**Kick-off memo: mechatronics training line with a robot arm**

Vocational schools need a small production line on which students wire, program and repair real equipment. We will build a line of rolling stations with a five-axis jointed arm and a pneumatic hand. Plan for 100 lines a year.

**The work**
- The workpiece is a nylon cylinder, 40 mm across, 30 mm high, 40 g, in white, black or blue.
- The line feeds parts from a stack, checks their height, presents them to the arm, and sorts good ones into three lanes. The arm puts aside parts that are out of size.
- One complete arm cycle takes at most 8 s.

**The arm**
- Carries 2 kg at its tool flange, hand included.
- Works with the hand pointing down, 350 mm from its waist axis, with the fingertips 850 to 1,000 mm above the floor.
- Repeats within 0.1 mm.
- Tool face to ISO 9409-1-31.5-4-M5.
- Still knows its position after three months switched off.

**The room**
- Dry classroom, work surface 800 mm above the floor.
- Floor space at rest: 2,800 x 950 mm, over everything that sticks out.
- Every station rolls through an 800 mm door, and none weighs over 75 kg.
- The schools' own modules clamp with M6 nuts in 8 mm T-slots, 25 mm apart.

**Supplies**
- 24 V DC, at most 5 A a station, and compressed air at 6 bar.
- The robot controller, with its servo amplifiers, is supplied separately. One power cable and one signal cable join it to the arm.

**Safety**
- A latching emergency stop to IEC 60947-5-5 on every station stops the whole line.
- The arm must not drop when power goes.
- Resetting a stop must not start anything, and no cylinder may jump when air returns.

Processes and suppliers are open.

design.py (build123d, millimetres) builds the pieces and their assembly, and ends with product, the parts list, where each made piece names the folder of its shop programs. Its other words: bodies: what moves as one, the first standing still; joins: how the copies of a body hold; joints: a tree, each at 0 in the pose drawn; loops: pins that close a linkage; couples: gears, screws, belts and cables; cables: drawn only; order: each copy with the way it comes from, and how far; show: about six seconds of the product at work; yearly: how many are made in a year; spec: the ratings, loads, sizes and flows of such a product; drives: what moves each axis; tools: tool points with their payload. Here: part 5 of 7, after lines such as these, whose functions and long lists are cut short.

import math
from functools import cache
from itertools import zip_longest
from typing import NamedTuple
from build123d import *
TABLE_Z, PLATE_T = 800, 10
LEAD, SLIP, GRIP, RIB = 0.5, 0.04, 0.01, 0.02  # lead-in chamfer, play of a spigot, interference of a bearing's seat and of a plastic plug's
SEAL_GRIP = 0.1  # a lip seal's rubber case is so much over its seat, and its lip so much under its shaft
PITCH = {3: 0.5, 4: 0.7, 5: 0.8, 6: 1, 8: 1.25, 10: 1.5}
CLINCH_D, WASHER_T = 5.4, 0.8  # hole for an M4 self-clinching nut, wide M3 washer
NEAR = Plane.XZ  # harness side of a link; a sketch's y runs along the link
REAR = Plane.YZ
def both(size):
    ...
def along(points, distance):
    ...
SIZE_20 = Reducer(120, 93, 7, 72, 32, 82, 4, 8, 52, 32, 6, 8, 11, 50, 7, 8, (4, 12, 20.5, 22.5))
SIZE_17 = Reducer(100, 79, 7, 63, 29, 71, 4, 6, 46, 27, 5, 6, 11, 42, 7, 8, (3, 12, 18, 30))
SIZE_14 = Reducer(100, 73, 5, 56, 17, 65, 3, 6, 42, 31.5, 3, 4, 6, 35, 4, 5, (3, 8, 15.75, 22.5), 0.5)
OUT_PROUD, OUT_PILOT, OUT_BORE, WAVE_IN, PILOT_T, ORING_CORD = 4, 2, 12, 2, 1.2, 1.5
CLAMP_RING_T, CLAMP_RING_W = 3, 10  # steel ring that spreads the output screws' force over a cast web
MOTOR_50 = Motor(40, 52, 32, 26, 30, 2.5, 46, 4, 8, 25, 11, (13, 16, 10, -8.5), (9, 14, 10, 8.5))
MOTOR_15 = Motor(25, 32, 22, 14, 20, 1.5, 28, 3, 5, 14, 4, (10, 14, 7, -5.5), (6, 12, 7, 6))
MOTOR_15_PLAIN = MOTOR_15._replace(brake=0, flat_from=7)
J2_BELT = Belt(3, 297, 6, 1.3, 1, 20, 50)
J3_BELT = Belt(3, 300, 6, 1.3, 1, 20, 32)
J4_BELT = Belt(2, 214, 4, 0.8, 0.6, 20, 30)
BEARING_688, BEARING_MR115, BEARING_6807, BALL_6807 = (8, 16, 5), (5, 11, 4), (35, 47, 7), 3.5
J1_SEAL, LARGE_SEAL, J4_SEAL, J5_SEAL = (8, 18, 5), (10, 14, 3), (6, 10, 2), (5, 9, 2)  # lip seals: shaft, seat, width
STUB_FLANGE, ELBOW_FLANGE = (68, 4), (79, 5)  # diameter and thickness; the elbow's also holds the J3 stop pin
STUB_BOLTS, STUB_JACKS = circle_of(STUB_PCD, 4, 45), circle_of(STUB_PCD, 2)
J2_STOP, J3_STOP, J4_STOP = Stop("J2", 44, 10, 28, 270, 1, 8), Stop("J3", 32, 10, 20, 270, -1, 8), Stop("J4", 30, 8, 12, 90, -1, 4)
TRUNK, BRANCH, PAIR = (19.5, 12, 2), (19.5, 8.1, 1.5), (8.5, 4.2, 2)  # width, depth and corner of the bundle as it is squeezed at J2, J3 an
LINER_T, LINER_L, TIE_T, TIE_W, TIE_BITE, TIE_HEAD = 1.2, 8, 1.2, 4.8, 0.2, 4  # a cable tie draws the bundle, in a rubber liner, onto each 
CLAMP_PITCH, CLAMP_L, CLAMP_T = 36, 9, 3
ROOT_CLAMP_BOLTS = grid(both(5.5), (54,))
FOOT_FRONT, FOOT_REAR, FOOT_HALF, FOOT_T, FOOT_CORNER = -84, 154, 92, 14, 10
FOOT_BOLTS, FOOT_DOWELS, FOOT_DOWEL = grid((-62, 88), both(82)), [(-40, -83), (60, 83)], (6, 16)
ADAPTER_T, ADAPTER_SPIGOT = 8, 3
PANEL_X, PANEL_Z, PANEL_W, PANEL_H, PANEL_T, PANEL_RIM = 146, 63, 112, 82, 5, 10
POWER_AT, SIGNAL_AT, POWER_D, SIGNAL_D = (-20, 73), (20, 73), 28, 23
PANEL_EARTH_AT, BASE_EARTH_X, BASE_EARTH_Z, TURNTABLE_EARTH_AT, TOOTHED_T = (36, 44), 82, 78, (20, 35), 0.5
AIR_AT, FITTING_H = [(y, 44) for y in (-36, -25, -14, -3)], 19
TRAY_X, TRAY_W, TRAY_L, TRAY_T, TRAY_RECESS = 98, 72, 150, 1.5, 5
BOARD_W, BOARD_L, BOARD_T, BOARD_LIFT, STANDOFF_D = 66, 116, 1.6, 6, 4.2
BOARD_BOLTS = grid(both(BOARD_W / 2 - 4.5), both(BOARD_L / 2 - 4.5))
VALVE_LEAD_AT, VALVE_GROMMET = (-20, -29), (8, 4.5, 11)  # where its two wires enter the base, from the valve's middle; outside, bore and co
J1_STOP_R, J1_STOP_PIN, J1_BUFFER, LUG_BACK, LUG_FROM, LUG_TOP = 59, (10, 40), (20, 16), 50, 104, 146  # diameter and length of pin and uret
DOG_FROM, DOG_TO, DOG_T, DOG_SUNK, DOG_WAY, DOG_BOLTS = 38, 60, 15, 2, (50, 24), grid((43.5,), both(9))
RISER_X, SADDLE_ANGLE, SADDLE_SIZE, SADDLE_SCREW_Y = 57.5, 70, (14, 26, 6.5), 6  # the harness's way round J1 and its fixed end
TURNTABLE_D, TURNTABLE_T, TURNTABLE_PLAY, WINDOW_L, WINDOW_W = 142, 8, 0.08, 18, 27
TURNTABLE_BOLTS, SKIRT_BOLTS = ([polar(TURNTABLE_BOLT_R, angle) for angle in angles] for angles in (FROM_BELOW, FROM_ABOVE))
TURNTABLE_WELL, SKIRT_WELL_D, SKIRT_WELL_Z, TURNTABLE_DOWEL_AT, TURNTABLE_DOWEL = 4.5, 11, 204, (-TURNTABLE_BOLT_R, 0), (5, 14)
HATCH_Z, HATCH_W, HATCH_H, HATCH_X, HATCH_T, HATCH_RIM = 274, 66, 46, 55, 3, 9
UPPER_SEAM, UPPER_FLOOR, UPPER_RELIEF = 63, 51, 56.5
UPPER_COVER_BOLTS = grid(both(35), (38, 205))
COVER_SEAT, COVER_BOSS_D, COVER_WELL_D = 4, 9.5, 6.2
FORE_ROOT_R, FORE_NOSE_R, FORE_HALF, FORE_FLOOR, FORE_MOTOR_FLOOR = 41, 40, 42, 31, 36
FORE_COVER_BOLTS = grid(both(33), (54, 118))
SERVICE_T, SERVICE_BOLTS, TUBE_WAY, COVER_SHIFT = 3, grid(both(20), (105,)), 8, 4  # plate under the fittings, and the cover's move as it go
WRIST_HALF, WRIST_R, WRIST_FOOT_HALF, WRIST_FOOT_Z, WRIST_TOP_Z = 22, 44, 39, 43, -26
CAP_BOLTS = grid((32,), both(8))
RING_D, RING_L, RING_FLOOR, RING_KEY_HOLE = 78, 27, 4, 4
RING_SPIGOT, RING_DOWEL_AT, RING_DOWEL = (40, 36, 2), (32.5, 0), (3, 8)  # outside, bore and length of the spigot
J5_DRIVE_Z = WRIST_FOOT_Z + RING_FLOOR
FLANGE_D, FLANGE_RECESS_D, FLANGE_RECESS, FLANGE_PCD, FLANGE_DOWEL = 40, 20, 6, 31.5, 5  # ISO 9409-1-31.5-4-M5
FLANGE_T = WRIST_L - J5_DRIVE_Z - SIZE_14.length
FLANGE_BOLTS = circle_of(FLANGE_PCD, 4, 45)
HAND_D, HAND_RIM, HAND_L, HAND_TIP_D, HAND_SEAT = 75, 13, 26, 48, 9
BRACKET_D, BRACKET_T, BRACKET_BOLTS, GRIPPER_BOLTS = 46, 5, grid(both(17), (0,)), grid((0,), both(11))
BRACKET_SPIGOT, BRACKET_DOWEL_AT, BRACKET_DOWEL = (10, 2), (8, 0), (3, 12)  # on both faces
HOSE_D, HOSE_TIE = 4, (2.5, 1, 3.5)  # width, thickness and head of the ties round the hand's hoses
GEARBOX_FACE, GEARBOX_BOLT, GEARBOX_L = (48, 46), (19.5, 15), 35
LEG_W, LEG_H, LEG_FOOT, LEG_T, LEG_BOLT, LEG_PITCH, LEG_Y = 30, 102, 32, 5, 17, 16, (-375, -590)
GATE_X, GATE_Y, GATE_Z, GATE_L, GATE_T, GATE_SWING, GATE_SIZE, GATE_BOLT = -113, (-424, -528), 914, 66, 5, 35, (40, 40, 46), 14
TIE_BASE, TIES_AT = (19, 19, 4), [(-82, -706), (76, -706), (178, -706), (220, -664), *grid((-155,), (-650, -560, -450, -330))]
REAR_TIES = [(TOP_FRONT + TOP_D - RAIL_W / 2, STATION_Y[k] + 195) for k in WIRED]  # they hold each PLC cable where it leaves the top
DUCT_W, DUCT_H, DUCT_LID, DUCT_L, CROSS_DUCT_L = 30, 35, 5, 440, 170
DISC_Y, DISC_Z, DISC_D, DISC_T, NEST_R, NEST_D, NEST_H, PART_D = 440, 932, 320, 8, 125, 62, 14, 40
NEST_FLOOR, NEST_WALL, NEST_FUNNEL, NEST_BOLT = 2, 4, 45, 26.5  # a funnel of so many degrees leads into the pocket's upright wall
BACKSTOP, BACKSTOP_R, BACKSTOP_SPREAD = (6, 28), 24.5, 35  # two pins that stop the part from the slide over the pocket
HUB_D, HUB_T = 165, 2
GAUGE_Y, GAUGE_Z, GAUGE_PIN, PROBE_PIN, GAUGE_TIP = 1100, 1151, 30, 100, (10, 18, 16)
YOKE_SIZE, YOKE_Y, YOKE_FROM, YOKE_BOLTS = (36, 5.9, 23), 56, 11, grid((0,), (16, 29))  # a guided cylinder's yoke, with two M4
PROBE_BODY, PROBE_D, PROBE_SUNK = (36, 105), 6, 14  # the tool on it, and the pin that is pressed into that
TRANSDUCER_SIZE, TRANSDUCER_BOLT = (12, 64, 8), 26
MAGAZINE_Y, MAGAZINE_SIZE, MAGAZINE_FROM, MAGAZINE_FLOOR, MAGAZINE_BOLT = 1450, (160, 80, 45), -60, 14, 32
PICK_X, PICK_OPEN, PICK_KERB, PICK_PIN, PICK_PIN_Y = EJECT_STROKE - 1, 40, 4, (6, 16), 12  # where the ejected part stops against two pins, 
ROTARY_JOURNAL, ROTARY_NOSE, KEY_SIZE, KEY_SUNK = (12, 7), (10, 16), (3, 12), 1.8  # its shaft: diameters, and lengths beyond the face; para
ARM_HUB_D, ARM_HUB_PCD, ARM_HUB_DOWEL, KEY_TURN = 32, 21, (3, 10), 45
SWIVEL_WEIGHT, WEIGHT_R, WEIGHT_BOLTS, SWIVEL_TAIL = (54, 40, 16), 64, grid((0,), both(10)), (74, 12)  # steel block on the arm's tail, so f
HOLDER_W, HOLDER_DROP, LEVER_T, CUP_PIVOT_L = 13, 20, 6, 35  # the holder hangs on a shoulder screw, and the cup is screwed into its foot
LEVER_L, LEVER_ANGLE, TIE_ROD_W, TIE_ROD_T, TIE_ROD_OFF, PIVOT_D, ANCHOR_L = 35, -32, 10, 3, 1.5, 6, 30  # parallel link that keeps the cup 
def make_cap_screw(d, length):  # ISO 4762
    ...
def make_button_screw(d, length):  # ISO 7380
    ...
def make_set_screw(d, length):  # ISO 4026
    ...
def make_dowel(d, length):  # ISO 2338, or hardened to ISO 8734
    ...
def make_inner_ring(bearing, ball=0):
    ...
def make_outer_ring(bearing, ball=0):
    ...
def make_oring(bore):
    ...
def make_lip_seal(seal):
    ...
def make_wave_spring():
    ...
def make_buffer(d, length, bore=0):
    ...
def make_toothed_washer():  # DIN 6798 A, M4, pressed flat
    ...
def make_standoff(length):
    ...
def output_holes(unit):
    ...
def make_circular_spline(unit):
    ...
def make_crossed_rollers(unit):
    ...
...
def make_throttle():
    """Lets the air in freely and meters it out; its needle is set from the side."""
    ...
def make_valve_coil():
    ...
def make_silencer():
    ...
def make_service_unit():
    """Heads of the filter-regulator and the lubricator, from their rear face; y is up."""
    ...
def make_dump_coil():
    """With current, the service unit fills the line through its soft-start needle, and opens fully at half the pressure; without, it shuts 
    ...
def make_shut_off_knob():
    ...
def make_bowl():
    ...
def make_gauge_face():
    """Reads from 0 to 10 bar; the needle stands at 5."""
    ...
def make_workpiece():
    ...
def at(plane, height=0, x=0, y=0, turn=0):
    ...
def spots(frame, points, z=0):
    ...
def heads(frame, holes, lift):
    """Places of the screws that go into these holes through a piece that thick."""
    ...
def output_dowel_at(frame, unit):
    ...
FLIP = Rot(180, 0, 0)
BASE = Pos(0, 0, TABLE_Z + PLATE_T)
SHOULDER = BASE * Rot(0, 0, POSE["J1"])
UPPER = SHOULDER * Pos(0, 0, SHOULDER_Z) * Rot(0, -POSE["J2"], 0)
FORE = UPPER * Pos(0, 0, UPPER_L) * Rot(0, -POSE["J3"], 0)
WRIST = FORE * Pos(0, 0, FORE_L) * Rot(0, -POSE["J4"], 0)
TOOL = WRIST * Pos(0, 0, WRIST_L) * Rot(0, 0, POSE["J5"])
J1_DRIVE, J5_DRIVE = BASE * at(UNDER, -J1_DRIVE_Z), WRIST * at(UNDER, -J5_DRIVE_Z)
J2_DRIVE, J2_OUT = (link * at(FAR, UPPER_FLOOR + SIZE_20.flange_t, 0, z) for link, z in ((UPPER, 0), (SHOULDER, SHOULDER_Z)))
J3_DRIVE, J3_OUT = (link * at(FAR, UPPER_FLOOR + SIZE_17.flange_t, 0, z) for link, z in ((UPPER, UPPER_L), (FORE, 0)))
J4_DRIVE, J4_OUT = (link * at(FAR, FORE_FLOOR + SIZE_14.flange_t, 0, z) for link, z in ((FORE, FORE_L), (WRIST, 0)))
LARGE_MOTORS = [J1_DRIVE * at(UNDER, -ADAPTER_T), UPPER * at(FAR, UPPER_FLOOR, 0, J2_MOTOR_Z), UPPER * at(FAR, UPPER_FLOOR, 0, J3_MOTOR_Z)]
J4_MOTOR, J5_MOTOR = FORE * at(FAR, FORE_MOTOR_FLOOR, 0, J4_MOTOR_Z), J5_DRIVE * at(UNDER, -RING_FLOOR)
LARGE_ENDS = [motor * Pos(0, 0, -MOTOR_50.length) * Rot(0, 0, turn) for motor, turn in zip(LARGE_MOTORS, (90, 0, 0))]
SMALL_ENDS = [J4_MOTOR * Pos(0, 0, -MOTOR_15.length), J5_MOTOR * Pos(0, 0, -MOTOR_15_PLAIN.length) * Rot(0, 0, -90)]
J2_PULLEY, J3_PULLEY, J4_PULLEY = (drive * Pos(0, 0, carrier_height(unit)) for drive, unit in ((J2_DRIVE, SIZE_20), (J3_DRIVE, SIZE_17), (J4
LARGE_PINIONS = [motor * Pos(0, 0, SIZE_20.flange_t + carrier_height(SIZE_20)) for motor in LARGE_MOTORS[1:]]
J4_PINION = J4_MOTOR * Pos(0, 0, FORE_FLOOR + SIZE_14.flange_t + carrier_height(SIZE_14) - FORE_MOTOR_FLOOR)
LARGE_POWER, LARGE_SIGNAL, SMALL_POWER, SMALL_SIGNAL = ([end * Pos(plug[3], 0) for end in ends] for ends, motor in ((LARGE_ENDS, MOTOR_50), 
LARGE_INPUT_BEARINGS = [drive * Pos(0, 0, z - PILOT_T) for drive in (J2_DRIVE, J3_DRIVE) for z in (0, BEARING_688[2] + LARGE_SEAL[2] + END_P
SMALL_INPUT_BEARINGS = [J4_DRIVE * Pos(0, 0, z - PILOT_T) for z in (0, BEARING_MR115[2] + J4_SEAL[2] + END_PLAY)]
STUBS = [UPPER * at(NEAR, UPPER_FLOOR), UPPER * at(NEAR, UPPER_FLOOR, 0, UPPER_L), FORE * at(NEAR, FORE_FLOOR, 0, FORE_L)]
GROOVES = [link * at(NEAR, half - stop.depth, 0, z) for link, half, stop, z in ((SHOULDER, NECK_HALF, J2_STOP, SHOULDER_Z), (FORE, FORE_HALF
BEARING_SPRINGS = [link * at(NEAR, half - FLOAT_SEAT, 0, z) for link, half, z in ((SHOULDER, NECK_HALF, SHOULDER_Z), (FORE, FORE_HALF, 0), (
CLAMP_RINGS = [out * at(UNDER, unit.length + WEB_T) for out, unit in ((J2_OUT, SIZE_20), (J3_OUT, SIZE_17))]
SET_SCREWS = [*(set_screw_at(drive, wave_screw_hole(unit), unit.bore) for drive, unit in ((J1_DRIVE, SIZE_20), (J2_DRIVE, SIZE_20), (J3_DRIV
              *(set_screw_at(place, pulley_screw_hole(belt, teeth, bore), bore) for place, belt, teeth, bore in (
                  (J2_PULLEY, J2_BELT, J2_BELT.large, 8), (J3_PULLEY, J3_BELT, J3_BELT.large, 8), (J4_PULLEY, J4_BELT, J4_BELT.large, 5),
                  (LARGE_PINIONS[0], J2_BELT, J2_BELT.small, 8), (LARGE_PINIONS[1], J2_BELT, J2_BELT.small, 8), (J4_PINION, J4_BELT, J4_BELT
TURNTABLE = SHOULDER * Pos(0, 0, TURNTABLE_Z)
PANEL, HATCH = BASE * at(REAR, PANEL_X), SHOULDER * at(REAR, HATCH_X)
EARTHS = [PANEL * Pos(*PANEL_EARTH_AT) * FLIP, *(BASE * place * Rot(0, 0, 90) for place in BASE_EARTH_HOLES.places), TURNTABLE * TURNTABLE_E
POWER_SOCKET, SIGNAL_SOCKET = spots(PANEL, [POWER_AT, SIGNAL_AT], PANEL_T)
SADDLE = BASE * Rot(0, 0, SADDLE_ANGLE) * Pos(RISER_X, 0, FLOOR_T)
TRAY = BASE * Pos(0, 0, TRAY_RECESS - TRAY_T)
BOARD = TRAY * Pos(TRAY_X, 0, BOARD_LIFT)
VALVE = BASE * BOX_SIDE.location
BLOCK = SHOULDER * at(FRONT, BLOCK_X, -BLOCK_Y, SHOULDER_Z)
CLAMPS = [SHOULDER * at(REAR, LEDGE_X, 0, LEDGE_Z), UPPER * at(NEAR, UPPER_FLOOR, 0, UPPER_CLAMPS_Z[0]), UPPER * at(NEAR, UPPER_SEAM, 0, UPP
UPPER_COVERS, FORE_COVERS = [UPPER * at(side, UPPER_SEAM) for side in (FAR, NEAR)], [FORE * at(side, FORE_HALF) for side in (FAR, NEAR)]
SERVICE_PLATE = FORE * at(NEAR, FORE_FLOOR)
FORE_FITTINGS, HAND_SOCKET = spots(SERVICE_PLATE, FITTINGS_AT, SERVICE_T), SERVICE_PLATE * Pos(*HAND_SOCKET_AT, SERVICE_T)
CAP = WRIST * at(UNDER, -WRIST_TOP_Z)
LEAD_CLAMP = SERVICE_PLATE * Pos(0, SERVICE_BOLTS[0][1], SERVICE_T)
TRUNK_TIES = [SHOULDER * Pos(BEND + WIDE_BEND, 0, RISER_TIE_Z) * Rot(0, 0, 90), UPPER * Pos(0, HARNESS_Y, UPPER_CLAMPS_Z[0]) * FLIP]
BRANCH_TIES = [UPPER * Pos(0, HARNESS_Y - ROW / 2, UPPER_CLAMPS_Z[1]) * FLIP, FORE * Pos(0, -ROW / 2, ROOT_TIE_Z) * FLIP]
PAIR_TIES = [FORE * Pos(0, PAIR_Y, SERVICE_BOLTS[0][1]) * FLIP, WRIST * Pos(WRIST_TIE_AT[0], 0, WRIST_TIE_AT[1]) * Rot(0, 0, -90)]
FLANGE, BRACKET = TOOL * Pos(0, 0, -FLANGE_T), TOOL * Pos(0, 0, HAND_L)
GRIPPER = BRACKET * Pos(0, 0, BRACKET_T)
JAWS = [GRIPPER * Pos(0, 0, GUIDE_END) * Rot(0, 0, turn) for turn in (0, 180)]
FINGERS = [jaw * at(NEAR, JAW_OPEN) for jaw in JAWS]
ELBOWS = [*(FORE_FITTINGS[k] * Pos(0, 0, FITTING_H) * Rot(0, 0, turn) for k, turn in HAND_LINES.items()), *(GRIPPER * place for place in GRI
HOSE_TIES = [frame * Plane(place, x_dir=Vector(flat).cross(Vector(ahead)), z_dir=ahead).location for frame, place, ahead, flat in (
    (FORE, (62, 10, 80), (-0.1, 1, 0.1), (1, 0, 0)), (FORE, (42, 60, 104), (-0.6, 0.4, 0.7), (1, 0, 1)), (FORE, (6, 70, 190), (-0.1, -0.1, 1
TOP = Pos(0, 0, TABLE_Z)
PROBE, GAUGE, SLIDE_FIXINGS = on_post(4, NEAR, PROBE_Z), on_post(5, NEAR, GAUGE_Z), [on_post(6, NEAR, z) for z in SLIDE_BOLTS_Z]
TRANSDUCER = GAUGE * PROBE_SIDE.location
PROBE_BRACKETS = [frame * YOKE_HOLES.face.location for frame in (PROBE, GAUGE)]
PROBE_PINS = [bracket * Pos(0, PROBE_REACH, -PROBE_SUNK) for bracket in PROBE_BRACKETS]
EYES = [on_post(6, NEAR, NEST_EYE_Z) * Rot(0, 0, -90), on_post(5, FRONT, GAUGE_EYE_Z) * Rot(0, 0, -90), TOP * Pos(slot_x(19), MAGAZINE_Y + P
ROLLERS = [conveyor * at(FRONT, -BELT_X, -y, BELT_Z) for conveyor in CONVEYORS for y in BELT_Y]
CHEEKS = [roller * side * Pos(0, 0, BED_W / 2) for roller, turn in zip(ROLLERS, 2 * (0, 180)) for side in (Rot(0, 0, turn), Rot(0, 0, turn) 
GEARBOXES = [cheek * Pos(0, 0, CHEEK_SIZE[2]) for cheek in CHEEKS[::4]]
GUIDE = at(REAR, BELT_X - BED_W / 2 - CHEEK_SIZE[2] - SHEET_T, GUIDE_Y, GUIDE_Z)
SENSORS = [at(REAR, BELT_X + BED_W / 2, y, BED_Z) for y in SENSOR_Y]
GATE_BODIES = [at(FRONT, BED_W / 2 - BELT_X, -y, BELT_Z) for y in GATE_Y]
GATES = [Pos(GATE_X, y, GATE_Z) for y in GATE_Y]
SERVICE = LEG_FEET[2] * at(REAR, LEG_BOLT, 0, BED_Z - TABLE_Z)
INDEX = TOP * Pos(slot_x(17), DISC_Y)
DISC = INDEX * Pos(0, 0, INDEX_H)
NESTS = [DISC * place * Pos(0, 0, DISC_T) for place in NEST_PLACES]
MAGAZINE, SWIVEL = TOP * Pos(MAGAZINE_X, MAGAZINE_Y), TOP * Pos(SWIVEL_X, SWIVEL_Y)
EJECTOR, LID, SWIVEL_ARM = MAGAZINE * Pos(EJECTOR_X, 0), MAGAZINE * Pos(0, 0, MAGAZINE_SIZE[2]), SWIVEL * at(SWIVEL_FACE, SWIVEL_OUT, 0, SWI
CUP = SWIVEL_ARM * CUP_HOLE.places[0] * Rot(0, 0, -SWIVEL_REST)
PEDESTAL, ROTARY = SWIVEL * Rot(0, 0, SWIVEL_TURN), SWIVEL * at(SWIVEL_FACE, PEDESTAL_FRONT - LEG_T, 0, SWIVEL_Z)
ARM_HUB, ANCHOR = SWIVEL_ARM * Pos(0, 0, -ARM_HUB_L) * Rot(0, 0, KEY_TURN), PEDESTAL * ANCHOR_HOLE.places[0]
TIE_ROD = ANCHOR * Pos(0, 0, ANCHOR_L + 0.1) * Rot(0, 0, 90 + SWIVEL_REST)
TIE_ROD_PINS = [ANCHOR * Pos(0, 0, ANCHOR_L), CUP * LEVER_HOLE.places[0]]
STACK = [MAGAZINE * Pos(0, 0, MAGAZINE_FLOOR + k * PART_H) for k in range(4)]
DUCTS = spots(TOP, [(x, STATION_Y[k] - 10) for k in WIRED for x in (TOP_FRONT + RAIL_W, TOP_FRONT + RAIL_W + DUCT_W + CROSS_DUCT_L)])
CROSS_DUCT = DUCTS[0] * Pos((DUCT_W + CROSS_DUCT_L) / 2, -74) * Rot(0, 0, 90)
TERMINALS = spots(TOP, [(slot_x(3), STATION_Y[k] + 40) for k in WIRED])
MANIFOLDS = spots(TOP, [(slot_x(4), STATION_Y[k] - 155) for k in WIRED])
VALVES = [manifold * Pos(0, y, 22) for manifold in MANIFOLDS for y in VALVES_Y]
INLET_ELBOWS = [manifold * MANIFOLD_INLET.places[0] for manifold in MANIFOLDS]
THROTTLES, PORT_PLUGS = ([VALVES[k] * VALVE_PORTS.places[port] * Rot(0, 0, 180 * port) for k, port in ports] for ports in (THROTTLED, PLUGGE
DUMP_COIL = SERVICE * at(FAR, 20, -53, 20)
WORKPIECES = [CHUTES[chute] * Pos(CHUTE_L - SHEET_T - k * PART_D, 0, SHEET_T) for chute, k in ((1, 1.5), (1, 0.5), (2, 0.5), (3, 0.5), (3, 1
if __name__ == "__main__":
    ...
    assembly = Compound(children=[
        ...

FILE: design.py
        *[place * make_cap_screw(4, 12) for place in heads(GUIDE, GUIDE_HOLES, 0)],  # Guide screw
        *[place * make_part_sensor() for place in SENSORS],  # Part sensor
        *[place * Pos(0, 0, 3) * make_cap_screw(4, 8) for place in SENSORS],  # Sensor screw
        *[place * make_presence_sensor() for place in EYES],  # Presence sensor
        *[place * make_inner_ring(BEARING_688) for place in CHEEKS],  # Roller bearing inner
        *[place * make_outer_ring(BEARING_688) for place in CHEEKS],  # Roller bearing outer
        *[place * make_roller(ROLLER_STUB) for place in ROLLERS[::2]],  # Drive roller
        *[place * make_roller(0) for place in ROLLERS[1::2]],  # Idler roller
        *[place * Rot(0, 0, -90) * make_conveyor_belt() for place in ROLLERS[::2]],  # Conveyor belt
        *[place * make_gearbox() for place in GEARBOXES],  # Conveyor gearbox
        *[place * Pos(0, 0, GEARBOX_L) * make_gearmotor_can() for place in GEARBOXES],  # Conveyor motor
        *[place * make_gearmotor_output() for place in GEARBOXES],  # Conveyor motor output
        *[place * make_cap_screw(4, 40) for gearbox in GEARBOXES for place in heads(gearbox, GEARBOX_HOLES, 0)],  # Gearbox screw
        *[place * make_gate_actuator() for place in GATE_BODIES],  # Deflector actuator
        *[place * make_keyed_shaft(GATE_TOP + 12) for place in GATES],  # Deflector shaft
        *[place * make_cap_screw(4, 45) for body in GATE_BODIES for place in heads(body, GATE_BODY_HOLES, 0)],  # Actuator screw
        *[place * make_deflector() for place in GATES],  # Deflector
        *[place * Pos(0, 0, GATE_T) * make_washer() for place in GATES],  # Deflector washer
        *[place * Pos(0, 0, GATE_T + WASHER_T) * make_button_screw(3, 8) for place in GATES],  # Deflector screw
        INDEX * make_index_motor(),  # Index motor-1
        INDEX * make_index_output(),  # Index output-1
        DISC * make_index_disc(),  # Index disc-1
        DISC * Pos(0, 0, DISC_T) * make_hub_plate(),  # Hub plate-1
        *[place * make_button_screw(5, 18) for place in spots(DISC, DISC_BOLTS, DISC_T + HUB_T)],  # Disc screw
        *[place * make_nest() for place in NESTS],  # Nest
        *[place * Pos(0, 0, NEST_FLOOR) * make_nest_pad() for place in NESTS],  # Nest pad
        *[place * make_dowel(*BACKSTOP) for nest in NESTS for place in spots(nest, BACKSTOPS_AT)],  # Backstop pin
        *[place * FLIP * make_cap_screw(4, 14) for place in spots(DISC, NEST_FIXINGS)],  # Nest screw
        *[place * make_probe_cylinder() for place in (PROBE, GAUGE)],  # Probe cylinder
        PROBE * make_probe_carriage(),  # Probe carriage-1
        GAUGE * make_probe_carriage(),  # Gauge carriage-1
        *[place * make_probe_bracket() for place in PROBE_BRACKETS],  # Probe bracket
        *[place * Pos(0, PROBE_REACH) * FLIP * make_probe_body() for place in PROBE_BRACKETS],  # Probe body
        *[place * make_button_screw(4, 10) for bracket in PROBE_BRACKETS for place in spots(bracket, YOKE_BOLTS, GATE_T)],  # Yoke screw
        *[place * make_button_screw(4, 12) for bracket in PROBE_BRACKETS for place in spots(bracket, along(TOOL_BOLTS, PROBE_REACH), GATE_T)],  # Probe screw
        PROBE_PINS[0] * make_dowel(PROBE_D, PROBE_PIN),  # Probe pin-1
        PROBE_PINS[1] * make_dowel(PROBE_D, GAUGE_PIN),  # Gauge pin-1
        PROBE_PINS[1] * Pos(0, 0, GAUGE_PIN - GAUGE_TIP_HOLE.depth) * make_gauge_tip(),  # Gauge tip-1
        TRANSDUCER * make_transducer(),  # Gauge transducer-1
        *[place * make_cap_screw(3, 12) for place in spots(TRANSDUCER, TRANSDUCER_BOLTS, TRANSDUCER_SIZE[2])],  # Transducer screw
        MAGAZINE * make_magazine_base(),  # Magazine base-1
        *[place * make_dowel(*PICK_PIN) for place in spots(MAGAZINE, PICK_PINS_AT, MAGAZINE_FLOOR + PICK_KERB + 1 - PICK_PIN[1])],  # Magazine stop pin
        LID * make_magazine_lid(),  # Magazine lid-1
        LID * make_magazine_tube(),  # Magazine tube-1
        *[place * make_cap_screw(6, 60) for place in heads(LID, LID_HOLES, 0)],  # Magazine screw
        EJECTOR * make_ejector_cylinder(),  # Ejector cylinder-1
        MAGAZINE * at(REAR, ROD_X, 0, ROD_Z) * make_ejector_rod(),  # Ejector rod-1
        MAGAZINE * Pos(ROD_X, 0, ROD_Z) * make_pusher(),  # Pusher-1
        PEDESTAL * make_swivel_pedestal(),  # Swivel pedestal-1
        ROTARY * make_swivel_drive(),  # Swivel drive-1
        *[place * make_button_screw(5, 12) for place in heads(ROTARY, ROTARY_HOLES, LEG_T)],  # Swivel drive screw

        ARM_HUB * Pos(0, 0, -ROTARY_JOURNAL[1]) * make_swivel_shaft(),  # Swivel shaft-1
        ARM_HUB * make_swivel_hub(),  # Swivel hub-1
        ARM_HUB * at(REAR, KEY_TOP + 8, 0, ROTARY_NOSE[1] / 2) * make_set_screw(4, 8),  # Hub set screw-1
        *[place * make_dowel(*ARM_HUB_DOWEL) for place in spots(SWIVEL_ARM, SWIVEL_DOWELS, GATE_T - ARM_HUB_DOWEL[1])],  # Hub dowel
        SWIVEL_ARM * make_swivel_arm(),  # Swivel arm-1
        *[place * make_cap_screw(4, 12) for place in heads(SWIVEL_ARM, SWIVEL_ARM_HOLES[0], 0)],  # Swivel screw
        SWIVEL_ARM * Pos(0, WEIGHT_R, -SWIVEL_WEIGHT[2]) * make_counterweight(),  # Counterweight-1
        *[place * make_cap_screw(4, 12) for place in heads(SWIVEL_ARM, SWIVEL_ARM_HOLES[3], 0)],  # Counterweight screw
        CUP * make_shoulder_screw(CUP_PIVOT_L),  # Cup pivot-1
        CUP * make_cup_spacer(),  # Cup spacer-1
        CUP * make_cup_holder(),  # Cup holder-1
        CUP * HOLDER_CUP_HOLE.places[0] * make_suction_cup(),  # Suction cup-1
        ANCHOR * make_anchor(),  # Tie rod anchor-1
        TIE_ROD * make_tie_rod(),  # Tie rod-1
        *[place * make_shoulder_screw(TIE_ROD_T + 0.2) for place in TIE_ROD_PINS],  # Tie rod screw
        *[place * make_duct(DUCT_L) for place in DUCTS],  # Duct
        *[place * make_tie_base() for place in spots(TOP, TIES_AT + REAR_TIES)],  # Tie base
        CROSS_DUCT * make_duct(CROSS_DUCT_L),  # Cross duct-1
        *[place * make_terminal_block() for place in TERMINALS],  # Terminal block
        *[place * make_terminal_plug() for place in TERMINALS],  # Terminal plug
        *[place * make_manifold() for place in MANIFOLDS],  # Manifold
        *[place * make_station_valve() for place in VALVES],  # Station valve
        *[place * Pos(-27, 0) * make_valve_coil() for place in VALVES],  # Valve coil
        *[place * make_throttle() for place in THROTTLES],  # Flow control
        *[place * make_port_plug() for place in PORT_PLUGS],  # Port plug
        *[place * at(NEAR, 33, x, 12) * make_silencer() for place in MANIFOLDS for x in both(20)],  # Silencer
        *[place * make_inlet_elbow() for place in INLET_ELBOWS],  # Inlet elbow
        SERVICE * make_service_unit(),  # Service unit-1
        *[SERVICE * at(NEAR, 10, x, 20) * make_bowl() for x in both(21)],  # Bowl
        SERVICE * Pos(-21, 16, 60) * make_gauge_face(),  # Gauge face-1
        SERVICE * Pos(53, -12, 31) * make_shut_off_knob(),  # Shut-off knob-1
        DUMP_COIL * make_dump_coil(),  # Dump valve coil-1
        *[place * make_workpiece() for place in (WORKPIECES[0], STACK[3])],  # Blue workpiece
        *[place * make_workpiece() for place in STACK[:3] + WORKPIECES[2:]],  # Black workpiece
        WORKPIECES[1] * make_workpiece(),  # White workpiece-1
        TOP * make_adapter_plate(),  # Adapter plate-1
        *[place * make_cap_screw(6, 18) for place in spots(TOP, PLATE_BOLTS, PLATE_T)],  # Adapter screw
        *[place * make_dowel(*FOOT_DOWEL) for place in spots(BASE, FOOT_DOWELS, -FOOT_DOWEL[1] / 2)],  # Foot dowel
        *[place * make_cap_screw(8, 22) for place in spots(BASE, FOOT_BOLTS, FOOT_T)],  # Foot bolt
        BASE * make_base(),  # Base-1
        TRAY * make_battery_tray(),  # Battery tray-1
        *[place * make_standoff(BOARD_LIFT) for place in spots(BOARD, BOARD_BOLTS, -BOARD_LIFT)],  # Board standoff
        BOARD * make_battery_board(),  # Battery board-1
        *[place * make_cap_screw(3, 6) for place in spots(BOARD, BOARD_BOLTS, BOARD_T)],  # Board screw
        *[place * make_button_screw(3, 6) for place in heads(BASE, BASE_TRAY_HOLES, TRAY_T)],  # Tray screw
        PANEL * make_connector_panel(),  # Connector panel-1
        POWER_SOCKET * make_panel_socket(POWER_D, 1),  # Power socket-1
        SIGNAL_SOCKET * make_panel_socket(SIGNAL_D, 3),  # Signal socket-1
        *[place * make_button_screw(3, 8) for place in heads(PANEL, PANEL_TAPS[1], 3)],  # Socket screw
        *[place * make_toothed_washer() for place in EARTHS],  # Earth washer
        *[place * Pos(0, 0, TOOTHED_T) * make_earth_lug() for place in EARTHS],  # Earth lug
        *[place * Pos(0, 0, TOOTHED_T + 1) * make_button_screw(4, 6) for place in EARTHS],  # Earth screw
        POWER_SOCKET * make_junction(POWER_D),  # Power junction-1
        SIGNAL_SOCKET * make_junction(SIGNAL_D),  # Signal junction-1
        SADDLE * make_harness_saddle(),  # Harness saddle-1
        SADDLE * Pos(0, SADDLE_SCREW_Y, 3) * make_button_screw(5, 10),  # Saddle screw-1
        SADDLE * make_harness_tie(),  # Harness tie-1
        *[place * make_bulkhead_fitting() for place in spots(PANEL, AIR_AT, PANEL_T) + FORE_FITTINGS],  # Air fitting
        *[place * make_button_screw(4, 10) for place in heads(BASE, BASE_PANEL_HOLES, PANEL_T)],  # Panel screw
        VALVE * make_hand_valve(),  # Hand valve-1
        VALVE * Pos(*VALVE_LEAD_AT) * make_valve_grommet(),  # Valve grommet-1
        *[place * make_cap_screw(3, 20) for place in heads(VALVE, VALVE_HOLES, 0)],  # Valve screw
        BASE * Pos(-J1_STOP_R, 0, LUG_TOP - BASE_STOP_HOLE.depth) * make_dowel(*J1_STOP_PIN),  # J1 stop-1
        BASE * Pos(-J1_STOP_R, 0, LUG_TOP) * make_buffer(*J1_BUFFER, J1_STOP_PIN[0] - 2 * SEAL_GRIP),  # J1 buffer-1
        TURNTABLE * Pos(0, 0, DOG_SUNK - DOG_T) * make_stop_dog(),  # J1 stop dog-1
        *[place * make_cap_screw(5, 16) for place in spots(TURNTABLE, DOG_BOLTS, TURNTABLE_T)],  # Dog screw
        TURNTABLE * Pos(RISER_X, 0, DOG_SUNK) * make_harness_grommet(),  # Harness grommet-1
        J1_DRIVE * make_j1_adapter(),  # J1 motor adapter-1
        J1_DRIVE * Pos(0, 0, -PILOT_T) * make_lip_seal(J1_SEAL),  # J1 shaft seal-1
        *[place * Pos(0, 0, BEARING_688[2] - PILOT_T) * make_lip_seal(LARGE_SEAL) for place in (J2_DRIVE, J3_DRIVE)],  # Large shaft seal
        J4_DRIVE * Pos(0, 0, BEARING_MR115[2] - PILOT_T) * make_lip_seal(J4_SEAL),  # J4 shaft seal-1
        J5_DRIVE * make_lip_seal(J5_SEAL),  # J5 shaft seal-1
        *[place * make_stator(MOTOR_50) for place in LARGE_MOTORS],  # Large stator
        *[place * make_rotor(MOTOR_50) for place in LARGE_MOTORS],  # Large rotor
        *[place * make_brake(MOTOR_50) for place in LARGE_MOTORS],  # Large brake
        *[place * make_encoder(MOTOR_50) for place in LARGE_ENDS],  # Large encoder
        *[place * make_motor_plug(MOTOR_50.power) for place in LARGE_POWER],  # Large power plug
        *[place * make_motor_plug(MOTOR_50.signal) for place in LARGE_SIGNAL],  # Large encoder plug
        *[place * make_stator(MOTOR_15) for place in (J4_MOTOR, J5_MOTOR)],  # Small stator
        J4_MOTOR * make_rotor(MOTOR_15),  # J4 rotor-1
        J5_MOTOR * make_rotor(MOTOR_15_PLAIN),  # J5 rotor-1
        J4_MOTOR * make_brake(MOTOR_15),  # Small brake-1
        *[place * make_encoder(MOTOR_15) for place in SMALL_ENDS],  # Small encoder
        *[place * make_motor_plug(MOTOR_15.power) for place in SMALL_POWER],  # Small power plug
        *[place * make_motor_plug(MOTOR_15.signal) for place in SMALL_SIGNAL],  # Small encoder plug
        *[place * make_button_screw(4, 12) for place in spots(LARGE_MOTORS[0], MOTOR_50.bolts, ADAPTER_T - 3)],  # J1 motor screw
        *[place * make_cap_screw(4, 10) for motor in LARGE_MOTORS[1:] for place in spots(motor, MOTOR_50.bolts, 3)],  # Large motor screw
        *[place * make_button_screw(3, 6) for place in spots(J4_MOTOR, MOTOR_15.bolts, 2)],  # J4 motor screw
        *[place * make_button_screw(3, 8) for place in spots(J5_MOTOR, MOTOR_15.bolts, RING_FLOOR)],  # J5 motor screw
        *[place * make_motor_plate(MOTOR_50) for place in LARGE_MOTORS[1:]],  # Large motor plate
        J4_MOTOR * make_motor_plate(MOTOR_15),  # Small motor plate-1
        *[place * make_cap_screw(4, 10) for place in heads(UPPER, UPPER_PLATE_HOLES, 3)],  # Large plate screw
        *[place * make_cap_screw(3, 8) for place in heads(FORE, FORE_PLATE_HOLES, 2)],  # Small plate screw
        *[place * make_circular_spline(SIZE_20) for place in (J1_DRIVE, J2_DRIVE)],  # Size 20 circular spline
        *[place * make_crossed_rollers(SIZE_20) for place in (J1_DRIVE, J2_DRIVE)],  # Size 20 output bearing
        *[place * make_flexspline(SIZE_20) for place in (J1_DRIVE, J2_OUT)],  # Size 20 flexspline
        *[place * make_wave_generator(SIZE_20) for place in (J1_DRIVE, J2_DRIVE)],  # Size 20 wave generator
        *[place * Pos(0, 0, -0.575) * make_oring(SIZE_20.oring_d) for place in (J1_DRIVE, J2_DRIVE)],  # Size 20 O-ring
        J3_DRIVE * make_circular_spline(SIZE_17),  # Size 17 circular spline-1
        J3_DRIVE * make_crossed_rollers(SIZE_17),  # Size 17 output bearing-1
        J3_OUT * make_flexspline(SIZE_17),  # Size 17 flexspline-1
        J3_DRIVE * make_wave_generator(SIZE_17),  # Size 17 wave generator-1
        J3_DRIVE * Pos(0, 0, -0.575) * make_oring(SIZE_17.oring_d),  # Size 17 O-ring-1
        *[place * make_circular_spline(SIZE_14) for place in (J4_DRIVE, J5_DRIVE)],  # Size 14 circular spline
        *[place * make_crossed_rollers(SIZE_14) for place in (J4_DRIVE, J5_DRIVE)],  # Size 14 output bearing
        *[place * make_flexspline(SIZE_14) for place in (J4_OUT, J5_DRIVE)],  # Size 14 flexspline
        *[place * make_wave_generator(SIZE_14) for place in (J4_DRIVE, J5_DRIVE)],  # Size 14 wave generator
        *[place * Pos(0, 0, -0.575) * make_oring(SIZE_14.oring_d) for place in (J4_DRIVE, J5_DRIVE)],  # Size 14 O-ring
        *[place * make_cap_screw(4, 25) for place in heads(BASE, BASE_DECK_HOLES, ADAPTER_T + SIZE_20.flange_t)],  # J1 reducer screw
        *[place * make_cap_screw(4, 18) for place in heads(J2_DRIVE, carrier_holes(SIZE_20), 0)],  # J2 reducer screw
        *[place * make_cap_screw(4, 18) for place in heads(J3_DRIVE, carrier_holes(SIZE_17), 0)],  # J3 reducer screw
        *[place * make_cap_screw(3, 16) for place in heads(J4_DRIVE, carrier_holes(SIZE_14), 0)],  # J4 reducer screw
        *[place * make_cap_screw(3, 16) for place in spots(WRIST, RING_LONG, J5_DRIVE_Z + SIZE_14.flange_t)],  # J5 reducer screw
        *[place * make_cap_screw(3, 8) for place in spots(WRIST, RING_SHORT, J5_DRIVE_Z + SIZE_14.flange_t)],  # Wrist ring screw
        *[output_dowel_at(place, SIZE_20) * make_dowel(*SIZE_20.dowel[:2]) for place in (J1_DRIVE, J2_OUT)],  # Size 20 dowel
        output_dowel_at(J3_OUT, SIZE_17) * make_dowel(*SIZE_17.dowel[:2]),  # Size 17 dowel-1
        *[output_dowel_at(place, SIZE_14) * make_dowel(*SIZE_14.dowel[:2]) for place in (J4_OUT, J5_DRIVE)],  # Size 14 dowel
        CLAMP_RINGS[0] * make_clamp_ring(SIZE_20),  # J2 clamp ring-1
        CLAMP_RINGS[1] * make_clamp_ring(SIZE_17),  # J3 clamp ring-1
        *[place * make_cap_screw(6, 14) for place in heads(J1_DRIVE, output_holes(SIZE_20), TURNTABLE_T - OUT_PILOT)],  # J1 output screw
        *[place * make_cap_screw(6, 18) for place in heads(J2_OUT, output_holes(SIZE_20), WEB_T + CLAMP_RING_T)],  # J2 output screw
        *[place * make_cap_screw(5, 18) for place in heads(J3_OUT, output_holes(SIZE_17), WEB_T + CLAMP_RING_T)],  # J3 output screw
        *[place * make_cap_screw(3, 6) for place in heads(J4_OUT, output_holes(SIZE_14), J4_FACE - J4_HEAD_Y)],  # J4 output screw
        *[place * make_cap_screw(3, 8) for place in spots(FLANGE, FLANGE_SCREWS, FLANGE_T - FLANGE_WELL)],  # J5 output screw
        J2_DRIVE * make_carrier(SIZE_20),  # J2 bearing carrier-1
        J3_DRIVE * make_carrier(SIZE_17),  # J3 bearing carrier-1
        J4_DRIVE * make_carrier(SIZE_14),  # J4 bearing carrier-1
        *[place * make_inner_ring(BEARING_688) for place in LARGE_INPUT_BEARINGS],  # Large input bearing inner
        *[place * make_outer_ring(BEARING_688) for place in LARGE_INPUT_BEARINGS],  # Large input bearing outer
        *[place * make_inner_ring(BEARING_MR115) for place in SMALL_INPUT_BEARINGS],  # Small input bearing inner
        *[place * make_outer_ring(BEARING_MR115) for place in SMALL_INPUT_BEARINGS],  # Small input bearing outer
        *[place * make_input_shaft(SIZE_20, J2_BELT) for place in (J2_DRIVE, J3_DRIVE)],  # Large input shaft
        J4_DRIVE * make_input_shaft(SIZE_14, J4_BELT),  # Small input shaft-1
        J2_PULLEY * make_pulley(J2_BELT, J2_BELT.large, 8),  # J2 pulley-1
        J3_PULLEY * make_pulley(J3_BELT, J3_BELT.large, 8),  # J3 pulley-1
        J4_PULLEY * make_pulley(J4_BELT, J4_BELT.large, 5),  # J4 pulley-1
        *[place * make_pulley(J2_BELT, J2_BELT.small, 8) for place in LARGE_PINIONS],  # Large motor pulley
        J4_PINION * make_pulley(J4_BELT, J4_BELT.small, 5),  # Small motor pulley-1
        *[place * make_set_screw(3, 4) for place in SET_SCREWS],  # Set screw
        J2_PULLEY * make_belt(J2_BELT),  # J2 belt-1
        J3_PULLEY * Rot(0, 0, 180) * make_belt(J3_BELT),  # J3 belt-1
        J4_PULLEY * Rot(0, 0, 180) * make_belt(J4_BELT),  # J4 belt-1
        *[place * make_stub(STUB_FLANGE) for place in STUBS[::2]],  # Hollow stub
        STUBS[1] * make_stub(ELBOW_FLANGE),  # Elbow stub-1
        *[place * make_wave_spring() for place in BEARING_SPRINGS],  # Bearing spring
        *[place * Pos(0, 0, STUB_END) * make_inner_ring(BEARING_6807, BALL_6807) for place in STUBS],  # Support bearing inner
        *[place * Pos(0, 0, STUB_END) * make_outer_ring(BEARING_6807, BALL_6807) for place in STUBS],  # Support bearing outer
        *[place * make_cap_screw(4, 10) for stub in STUBS[::2] for place in spots(stub, STUB_BOLTS, STUB_FLANGE[1])],  # Stub screw
        *[place * make_cap_screw(4, 12) for place in spots(STUBS[1], STUB_BOLTS, ELBOW_FLANGE[1])],  # Elbow stub screw
        STUBS[0] * Pos(*J2_STOP.pin, UPPER_SEAM - UPPER_FLOOR - J2_STOP.pin_l) * make_dowel(J2_STOP.pin_d, J2_STOP.pin_l),  # J2 stop pin-1
        STUBS[1] * Pos(*J3_STOP.pin, ELBOW_FLANGE[1] - J3_STOP.pin_l) * make_dowel(J3_STOP.pin_d, J3_STOP.pin_l),  # J3 stop pin-1
        STUBS[2] * Pos(*J4_STOP.pin, -J4_STOP.pin_l) * make_dowel(J4_STOP.pin_d, J4_STOP.pin_l),  # J4 stop pin-1
        *[place * make_buffer(stop.width - 0.1, stop.depth - LEAD) for groove, stop in zip(GROOVES, (J2_STOP, J3_STOP)) for place in spots(groove, stop.ends)],  # Large buffer
        *[place * make_buffer(J4_STOP.width - 0.1, J4_STOP.depth - LEAD) for place in spots(GROOVES[2], J4_STOP.ends)],  # Small buffer
        TURNTABLE * make_turntable(),  # Turntable-1
        TURNTABLE * Pos(*TURNTABLE_DOWEL_AT, TURNTABLE_T - TURNTABLE_DOWEL[1] / 2) * make_dowel(*TURNTABLE_DOWEL),  # Turntable dowel-1
        SHOULDER * make_shoulder(),  # Shoulder-1
        *[place * make_cap_screw(5, 12) for place in heads(SHOULDER, SHOULDER_FOOT_HOLES, TURNTABLE_T - TURNTABLE_WELL)],  # Shoulder screw
        *[place * make_cap_screw(5, 40) for place in spots(SHOULDER, SKIRT_BOLTS, SKIRT_WELL_Z)],  # Skirt screw
        *[place * make_button_screw(4, 6) for holes in BLANKED_HOLES for place in heads(SHOULDER, holes, 0)],  # Blanking screw
        HATCH * make_shoulder_cover(),  # Shoulder cover-1
        *[place * make_button_screw(3, 8) for place in heads(SHOULDER, SHOULDER_HATCH_HOLES, HATCH_T)],  # Shoulder cover screw
        BLOCK * make_origin_block(),  # Origin block-1
        *[place * make_cap_screw(3, 8) for place in heads(SHOULDER, SHOULDER_BLOCK_HOLES, 3)],  # Block screw
        CLAMPS[0] * make_shoulder_clamp(),  # Shoulder clamp-1
        CLAMPS[1] * make_harness_clamp(TRUNK, TALL_H),  # Tall clamp-1
        CLAMPS[2] * make_harness_clamp(BRANCH, LOW_H),  # Low clamp-1
        FORE * make_forearm_clamp(),  # Forearm clamp-1
        LEAD_CLAMP * make_harness_clamp(PAIR, PAIR_H, 2 * SERVICE_BOLTS[1][0]),  # Lead clamp-1
        WRIST * make_wrist_clamp(),  # Wrist clamp-1
        *[place * make_button_screw(3, 12) for place in heads(SHOULDER, SHOULDER_CLAMP_HOLES, RISER_H)],  # Shoulder clamp screw
        *[place * make_cap_screw(3, 10) for holes in UPPER_CLAMP_HOLES for place in heads(UPPER, holes, CLAMP_T)],  # Clamp screw

        *[place * make_cap_screw(3, 10) for place in spots(FORE * at(NEAR, CLAMP_T - FORE_FLOOR), ROOT_CLAMP_BOLTS)],  # Clamp screw
        *[place * make_button_screw(3, 8) for place in heads(WRIST, WRIST_CLAMP_HOLES, CLAMP_T)],  # Short clamp screw
        *[place * make_liner(TRUNK) for place in TRUNK_TIES],  # J2 liner
        *[place * make_liner(BRANCH) for place in BRANCH_TIES],  # J3 liner
        *[place * make_liner(PAIR) for place in PAIR_TIES],  # J4 liner
        *[place * make_clamp_tie(TRUNK) for place in TRUNK_TIES],  # J2 tie
        *[place * make_clamp_tie(BRANCH) for place in BRANCH_TIES],  # J3 tie
        *[place * make_clamp_tie(PAIR) for place in PAIR_TIES],  # J4 tie
        UPPER * make_upper_arm(),  # Upper arm-1
        *[place * make_upper_cover() for place in UPPER_COVERS],  # Upper arm cover
        FORE * make_forearm(),  # Forearm-1
        FORE_COVERS[0] * make_fore_cover(False),  # Forearm belt cover-1
        FORE_COVERS[1] * make_fore_cover(True),  # Forearm harness cover-1
        SERVICE_PLATE * make_service_plate(),  # Service plate-1
        *[place * make_cap_screw(3, 12) for place in spots(SERVICE_PLATE, SERVICE_BOLTS, SERVICE_T + CLAMP_T)],  # Service plate screw
        HAND_SOCKET * make_hand_socket(),  # Hand socket-1
        WRIST * make_wrist_housing(),  # Wrist housing-1
        CAP * make_wrist_cap(),  # Wrist cap-1
        *[place * make_cap_screw(3, 10) for cover in UPPER_COVERS for place in spots(cover, UPPER_COVER_BOLTS, COVER_SEAT)],  # Upper cover screw
        *[place * make_cap_screw(3, 10) for cover in FORE_COVERS for place in spots(cover, FORE_COVER_BOLTS, COVER_SEAT)],  # Forearm cover screw
        *[place * make_cap_screw(3, 10) for place in spots(CAP, CAP_BOLTS, COVER_SEAT)],  # Cap screw
        WRIST * Pos(*RING_DOWEL_AT, WRIST_FOOT_Z - WRIST_RING_DOWEL.depth) * make_dowel(*RING_DOWEL),  # Ring dowel-1
        WRIST * Pos(0, 0, WRIST_FOOT_Z) * make_wrist_ring(),  # Wrist ring-1
        FLANGE * make_tool_flange(),  # Tool flange-1
        TOOL * Pos(FLANGE_PCD / 2, 0, -6) * make_dowel(FLANGE_DOWEL, 12),  # Hand dowel-1
        TOOL * make_hand_adapter(),  # Hand adapter-1
        *[place * make_cap_screw(5, 16) for place in spots(TOOL, FLANGE_BOLTS, HAND_SEAT)],  # Hand screw
        BRACKET * make_gripper_bracket(),  # Gripper bracket-1
        BRACKET * Pos(*BRACKET_DOWEL_AT, (BRACKET_T - BRACKET_DOWEL[1]) / 2) * make_dowel(*BRACKET_DOWEL),  # Bracket dowel-1
        *[place * make_cap_screw(4, 12) for place in spots(BRACKET, BRACKET_BOLTS, BRACKET_T)],  # Bracket screw
        GRIPPER * make_gripper_body(),  # Gripper body-1
        *[place * make_button_screw(4, 8) for place in heads(GRIPPER, GRIPPER_HOLES, BRACKET_T - 2.5)],  # Gripper screw
        JAWS[0] * make_gripper_pinion(),  # Gripper pinion-1
        JAWS[0] * make_jaw(),  # Near jaw-1
        JAWS[1] * make_jaw(),  # Far jaw-1
        *[place * make_finger() for place in FINGERS],  # Finger
        *[place * make_cap_screw(3, 10) for finger in FINGERS for place in heads(finger, FINGER_HOLES, 0)],  # Finger screw
        *[place * make_elbow_fitting() for place in ELBOWS],  # Elbow fitting
        *[place * make_hose_tie() for place in HOSE_TIES],  # Hose tie
    ])


# ================================================================ Product
def n(name, *numbers):
    """Names of copies: n("Pin", 1, 2), or all from the first to the last with a range."""
    return [f"{name}-{k}" for number in numbers or (1,) for k in (number if isinstance(number, range) else (number,))]


def upto(name, count, group=1):
    """The copies of one group of equal size."""
    return n(name, range(count * (group - 1) + 1, count * group + 1))


def point(frame, x=0, y=0, z=0):
    return [round(v, 3) for v in (frame * Pos(x, y, z)).position]


def way(frame, x=0, y=0, z=1):
    return [round(v, 6) for v in ((frame * Pos(x, y, z)).position - frame.position).normalized()]


def put(copies, frame=Location(), travel=40, toward=(0, 0, 1)):
    return {"put": copies, "from": way(frame, *toward), "travel": travel}


def threaded(copies, frame, *moves):
    """A step of several straight moves, from the copy's place outward."""
    return {"put": copies, "path": [[round(v, 3) for v in (frame * Pos(*move)).position - frame.position] for move in moves]}


def group(name, first, *steps):
    return {"group": name, "steps": [{"put": first}, *steps]}


def threads(*groups):
    return [{"male": False, "d": holes.d, "pitch": PITCH[holes.d], "from": point(place), "to": point(place, z=-holes.depth)}
            for holes in groups if holes.kind == "tap" for place in holes.places]


def stem(d, start, end):
    return [{"male": True, "d": d, "pitch": PITCH[d], "from": [0, 0, start], "to": [0, 0, end]}]


def made(name, material, finish, **more):
    return {name: {"folder": name.lower().replace(" ", "_"), "material": material, "finish": finish, **more}}


def bought(name, what, finish, material, grams, **more):
    return {name: {"bought": what, "finish": finish, "material": material, "grams": grams, **more}}


def standard(table):
    return {name: {"bought": what} for what, names in table.items() for name in names}


IVORY, ALUMINIUM, BRIGHT, BLACK = "#ebe5db paint", "aluminium", "steel", "black plastic"
A356, AL6061, AL6063, AL5052 = "aluminium A356", "aluminium 6061-T6", "aluminium 6063-T6", "aluminium 5052-H32"
DC01, S235, C45, SS303 = "steel DC01", "mild steel S235", "steel C45", "stainless steel 303"
LARGE_MOTOR = "AC servo motor 50 W 0.16 N m 4500 rpm, 24 V brake, absolute encoder 8192 steps"
SMALL_MOTOR = "AC servo motor 15 W 0.048 N m 4500 rpm, absolute encoder 8192 steps, 24 V brake on J4"
GRIPPER_UNIT = "rack and pinion gripper cylinder, 16 bore, 8 stroke, 40 N at 5 bar"


def reducer_pieces(size, unit, torque, grams):
    name = f"strain wave reducer unit size {size}, {unit.ratio}:1, {torque} N m, with crossed-roller output bearing"
    return (bought(f"Size {size} circular spline", name, BRIGHT, "steel", grams[0]) | bought(f"Size {size} output bearing", name, "chrome", "steel", grams[1])
            | bought(f"Size {size} flexspline", name, "blackened steel", "steel", grams[2], threads=threads(output_holes(unit)))
            | bought(f"Size {size} wave generator", name, BRIGHT, "steel", grams[3], threads=threads(wave_screw_hole(unit)))
            | standard({f"ORING {unit.oring_d}x{ORING_CORD}": [f"Size {size} O-ring"]}))


def pulley_piece(name, belt, teeth, bore, grams):
    flanges = "two flanges" if teeth == belt.small else "no flanges"
    return bought(name, f"timing pulley {teeth} teeth, {belt.pitch} mm pitch, bore {bore}, {flanges}", ALUMINIUM, "aluminium", grams, threads=threads(pulley_screw_hole(belt, teeth, bore)))


def belt_piece(name, belt, grams):
    return bought(name, f"timing belt {belt.length} long, {belt.pitch} mm pitch, {belt.width} wide", "black rubber", "rubber", grams)


def seal_piece(name, seal, grams):
    return bought(name, "rotary shaft lip seal {} x {} x {}, NBR".format(*seal), "black rubber", "rubber", grams)


def tie_pieces(joint, liner_grams, tie_grams):
    return (bought(f"{joint} liner", f"self-fusing silicone tape {LINER_L} wide", "black rubber", "silicone", liner_grams)
            | bought(f"{joint} tie", f"cable tie {TIE_W} wide", "white plastic", "PA6", tie_grams, flexible=True))


def hard_pin(name, d, length):
    return bought(name, f"hardened dowel pin ISO 8734 {d} x {length}", BRIGHT, "steel", round(0.0062 * d * d * length))


BUFFER, BLACK_ANODISED = "#d9a441 rubber", "#1c1c1e anodised aluminium"
# The foundry ages the four castings to T6 before they are milled; that step is not listed
ARM_PIECES = (
    made("Base", A356, IVORY) | made("Shoulder", A356, IVORY) | made("Upper arm", A356, IVORY) | made("Forearm", A356, IVORY) | made("Wrist housing", AL6061, IVORY)
    | made("Upper arm cover", "PA12", IVORY) | made("Forearm belt cover", "PA12", IVORY) | made("Forearm harness cover", "PA12", IVORY) | made("Wrist cap", "PA12", IVORY)
    | made("Shoulder cover", DC01, IVORY) | made("Connector panel", AL5052, IVORY, threads=threads(*PANEL_TAPS)) | made("Battery tray", DC01, "zinc steel")
    | made("Battery board", "FR4", "green plastic") | made("J1 motor adapter", AL6061, ALUMINIUM) | made("Turntable", AL6061, ALUMINIUM) | made("Origin block", SS303, "stainless steel")
    | made("J2 bearing carrier", AL6061, ALUMINIUM) | made("J3 bearing carrier", AL6061, ALUMINIUM) | made("J4 bearing carrier", AL6061, ALUMINIUM)
    | made("Large input shaft", C45, BRIGHT) | made("Small input shaft", C45, BRIGHT) | made("Hollow stub", C45, "blackened steel") | made("Elbow stub", C45, "blackened steel")
    | made("J2 clamp ring", C45, "blackened steel") | made("J3 clamp ring", C45, "blackened steel") | made("J1 stop dog", C45, "blackened steel")
    | made("Service plate", DC01, "zinc steel", threads=threads(SERVICE_PLATE_TAPS))
    | made("Large motor plate", DC01, "zinc steel") | made("Small motor plate", DC01, "zinc steel") | made("Wrist ring", SS303, "stainless steel")
    | made("Tool flange", C45, "blackened steel") | made("Hand adapter", AL6061, ALUMINIUM) | made("Gripper bracket", AL6061, BLACK_ANODISED)
    | made("Finger", AL5052, "#c0182e anodised aluminium")
    | reducer_pieces(20, SIZE_20, 40, (620, 16, 230, 110)) | reducer_pieces(17, SIZE_17, 24, (420, 14, 170, 75)) | reducer_pieces(14, SIZE_14, 5.4, (215, 8, 70, 35))
    | bought("Large stator", LARGE_MOTOR, "black paint", "steel", 310, threads=threads(motor_holes(MOTOR_50))) | bought("Large rotor", LARGE_MOTOR, BRIGHT, "steel", 130)
    | bought("Large brake", LARGE_MOTOR, "dark grey paint", "steel", 260) | bought("Large encoder", LARGE_MOTOR, "white plastic", "PBT", 50)
    | bought("Small stator", SMALL_MOTOR, "black paint", "steel", 100, threads=threads(motor_holes(MOTOR_15))) | bought("J4 rotor", SMALL_MOTOR, BRIGHT, "steel", 28)
    | bought("J5 rotor", SMALL_MOTOR, BRIGHT, "steel", 25) | bought("Small brake", SMALL_MOTOR, "dark grey paint", "steel", 80) | bought("Small encoder", SMALL_MOTOR, "white plastic", "PBT", 15)
    | bought("Large power plug", "keyed angle plug, 6 poles, 250 V 5 A", BLACK, "PA6", 6) | bought("Large encoder plug", "keyed screened angle plug, 6 poles, 30 V 1 A", BLACK, "PA6", 4)
    | bought("Small power plug", "small keyed angle plug, 6 poles, 250 V 3 A", BLACK, "PA6", 3) | bought("Small encoder plug", "small keyed screened angle plug, 6 poles, 30 V 1 A", BLACK, "PA6", 2)
    | seal_piece("J1 shaft seal", J1_SEAL, 2) | seal_piece("Large shaft seal", LARGE_SEAL, 0.4) | seal_piece("J4 shaft seal", J4_SEAL, 0.2) | seal_piece("J5 shaft seal", J5_SEAL, 0.2)
    | bought("Bearing spring", "wave spring washer for a 47 bearing seat, 150 N at 1.5 high", "blackened steel", "spring steel", 1.2, flexible=True)
    | pulley_piece("J2 pulley", J2_BELT, J2_BELT.large, 8, 40) | pulley_piece("J3 pulley", J3_BELT, J3_BELT.large, 8, 15) | pulley_piece("J4 pulley", J4_BELT, J4_BELT.large, 5, 4)
    | pulley_piece("Large motor pulley", J2_BELT, J2_BELT.small, 8, 7) | pulley_piece("Small motor pulley", J4_BELT, J4_BELT.small, 5, 3)
    | belt_piece("J2 belt", J2_BELT, 4) | belt_piece("J3 belt", J3_BELT, 4) | belt_piece("J4 belt", J4_BELT, 1)
    | bought("Support bearing inner", "ball bearing 6807-2RS 35x47x7", BRIGHT, "steel", 11) | bought("Support bearing outer", "ball bearing 6807-2RS 35x47x7", BRIGHT, "steel", 18)
    | bought("Small input bearing inner", "ball bearing MR115-ZZ 5x11x4", BRIGHT, "steel", 0.5) | bought("Small input bearing outer", "ball bearing MR115-ZZ 5x11x4", BRIGHT, "steel", 1.1)
    | bought("Power socket", "keyed circular power connector M28, 24 poles, 250 V 5 A, with leading earth", "dark grey paint", "zinc", 60)
    | bought("Signal socket", "keyed circular signal connector M23, 26 poles, 30 V 1 A", "dark grey paint", "zinc", 45)
    | bought("Power junction", "inner plug, 24 poles, 250 V 5 A", BLACK, "PA6", 22) | bought("Signal junction", "inner plug, 26 poles, 30 V 1 A", BLACK, "PA6", 16)
    | bought("Harness saddle", "screw-on cable tie saddle M5", "white plastic", "PA6", 2) | bought("Harness tie", "cable tie 4.8 wide", "white plastic", "PA6", 1, flexible=True)
    | bought("Harness grommet", "slit cable grommet 27 x 18", "black rubber", "rubber", 2)
    | bought("Valve grommet", "cable bushing with collar, 8 outside, 4.5 bore, 7 long", "black rubber", "rubber", 0.4)
    | bought("Air fitting", "push-in bulkhead fitting M5, 4 mm tube", BLACK, "brass", 4, threads=stem(5, 0, -8)) | bought("Elbow fitting", "plug-in elbow, 4 mm tube", BLACK, "PBT", 2)
    | bought("Hand socket", "keyed sensor socket M5, 4 poles", BLACK, "brass", 5, threads=stem(5, 0, -8)) | bought("Hand valve", "5/2 solenoid valve 24 V 1 W", "dark grey plastic", "aluminium", 60)
    | made("Shoulder clamp", "PA12", "white plastic") | made("Tall clamp", "PA12", "white plastic") | made("Low clamp", "PA12", "white plastic")
    | made("Forearm clamp", "PA12", "white plastic") | made("Lead clamp", "PA12", "white plastic") | made("Wrist clamp", "PA12", "white plastic")
    | tie_pieces("J2", 0.7, 0.6) | tie_pieces("J3", 0.6, 0.5) | tie_pieces("J4", 0.3, 0.4) | bought("Hose tie", f"cable tie {HOSE_TIE[0]} wide", "white plastic", "PA6", 0.1, flexible=True)
    | hard_pin("J1 stop", *J1_STOP_PIN) | hard_pin("J2 stop pin", J2_STOP.pin_d, J2_STOP.pin_l) | hard_pin("J3 stop pin", J3_STOP.pin_d, J3_STOP.pin_l)
    | bought("J1 buffer", "polyurethane buffer sleeve 20 x 10 x 16, 90 Shore A", BUFFER, "rubber", 4.5) | bought("Large buffer", "polyurethane round buffer 11 x 7.5, 90 Shore A", BUFFER, "rubber", 0.8)
    | bought("Small buffer", "polyurethane round buffer 9 x 3.5, 90 Shore A", BUFFER, "rubber", 0.3)
    | bought("Earth lug", "ring terminal M4 for 1.5 mm2", "brass", "brass", 1) | bought("Earth washer", "serrated lock washer DIN 6798 A M4", "zinc steel", "steel", 0.1)
    | bought("Gripper body", GRIPPER_UNIT, ALUMINIUM, "aluminium", 95, threads=threads(GRIPPER_HOLES))
    | bought("Gripper pinion", GRIPPER_UNIT, BRIGHT, "steel", 1.3)
    | bought("Near jaw", GRIPPER_UNIT, BRIGHT, "steel", 12, threads=threads(JAW_HOLES)) | bought("Far jaw", GRIPPER_UNIT, BRIGHT, "steel", 12, threads=threads(JAW_HOLES))
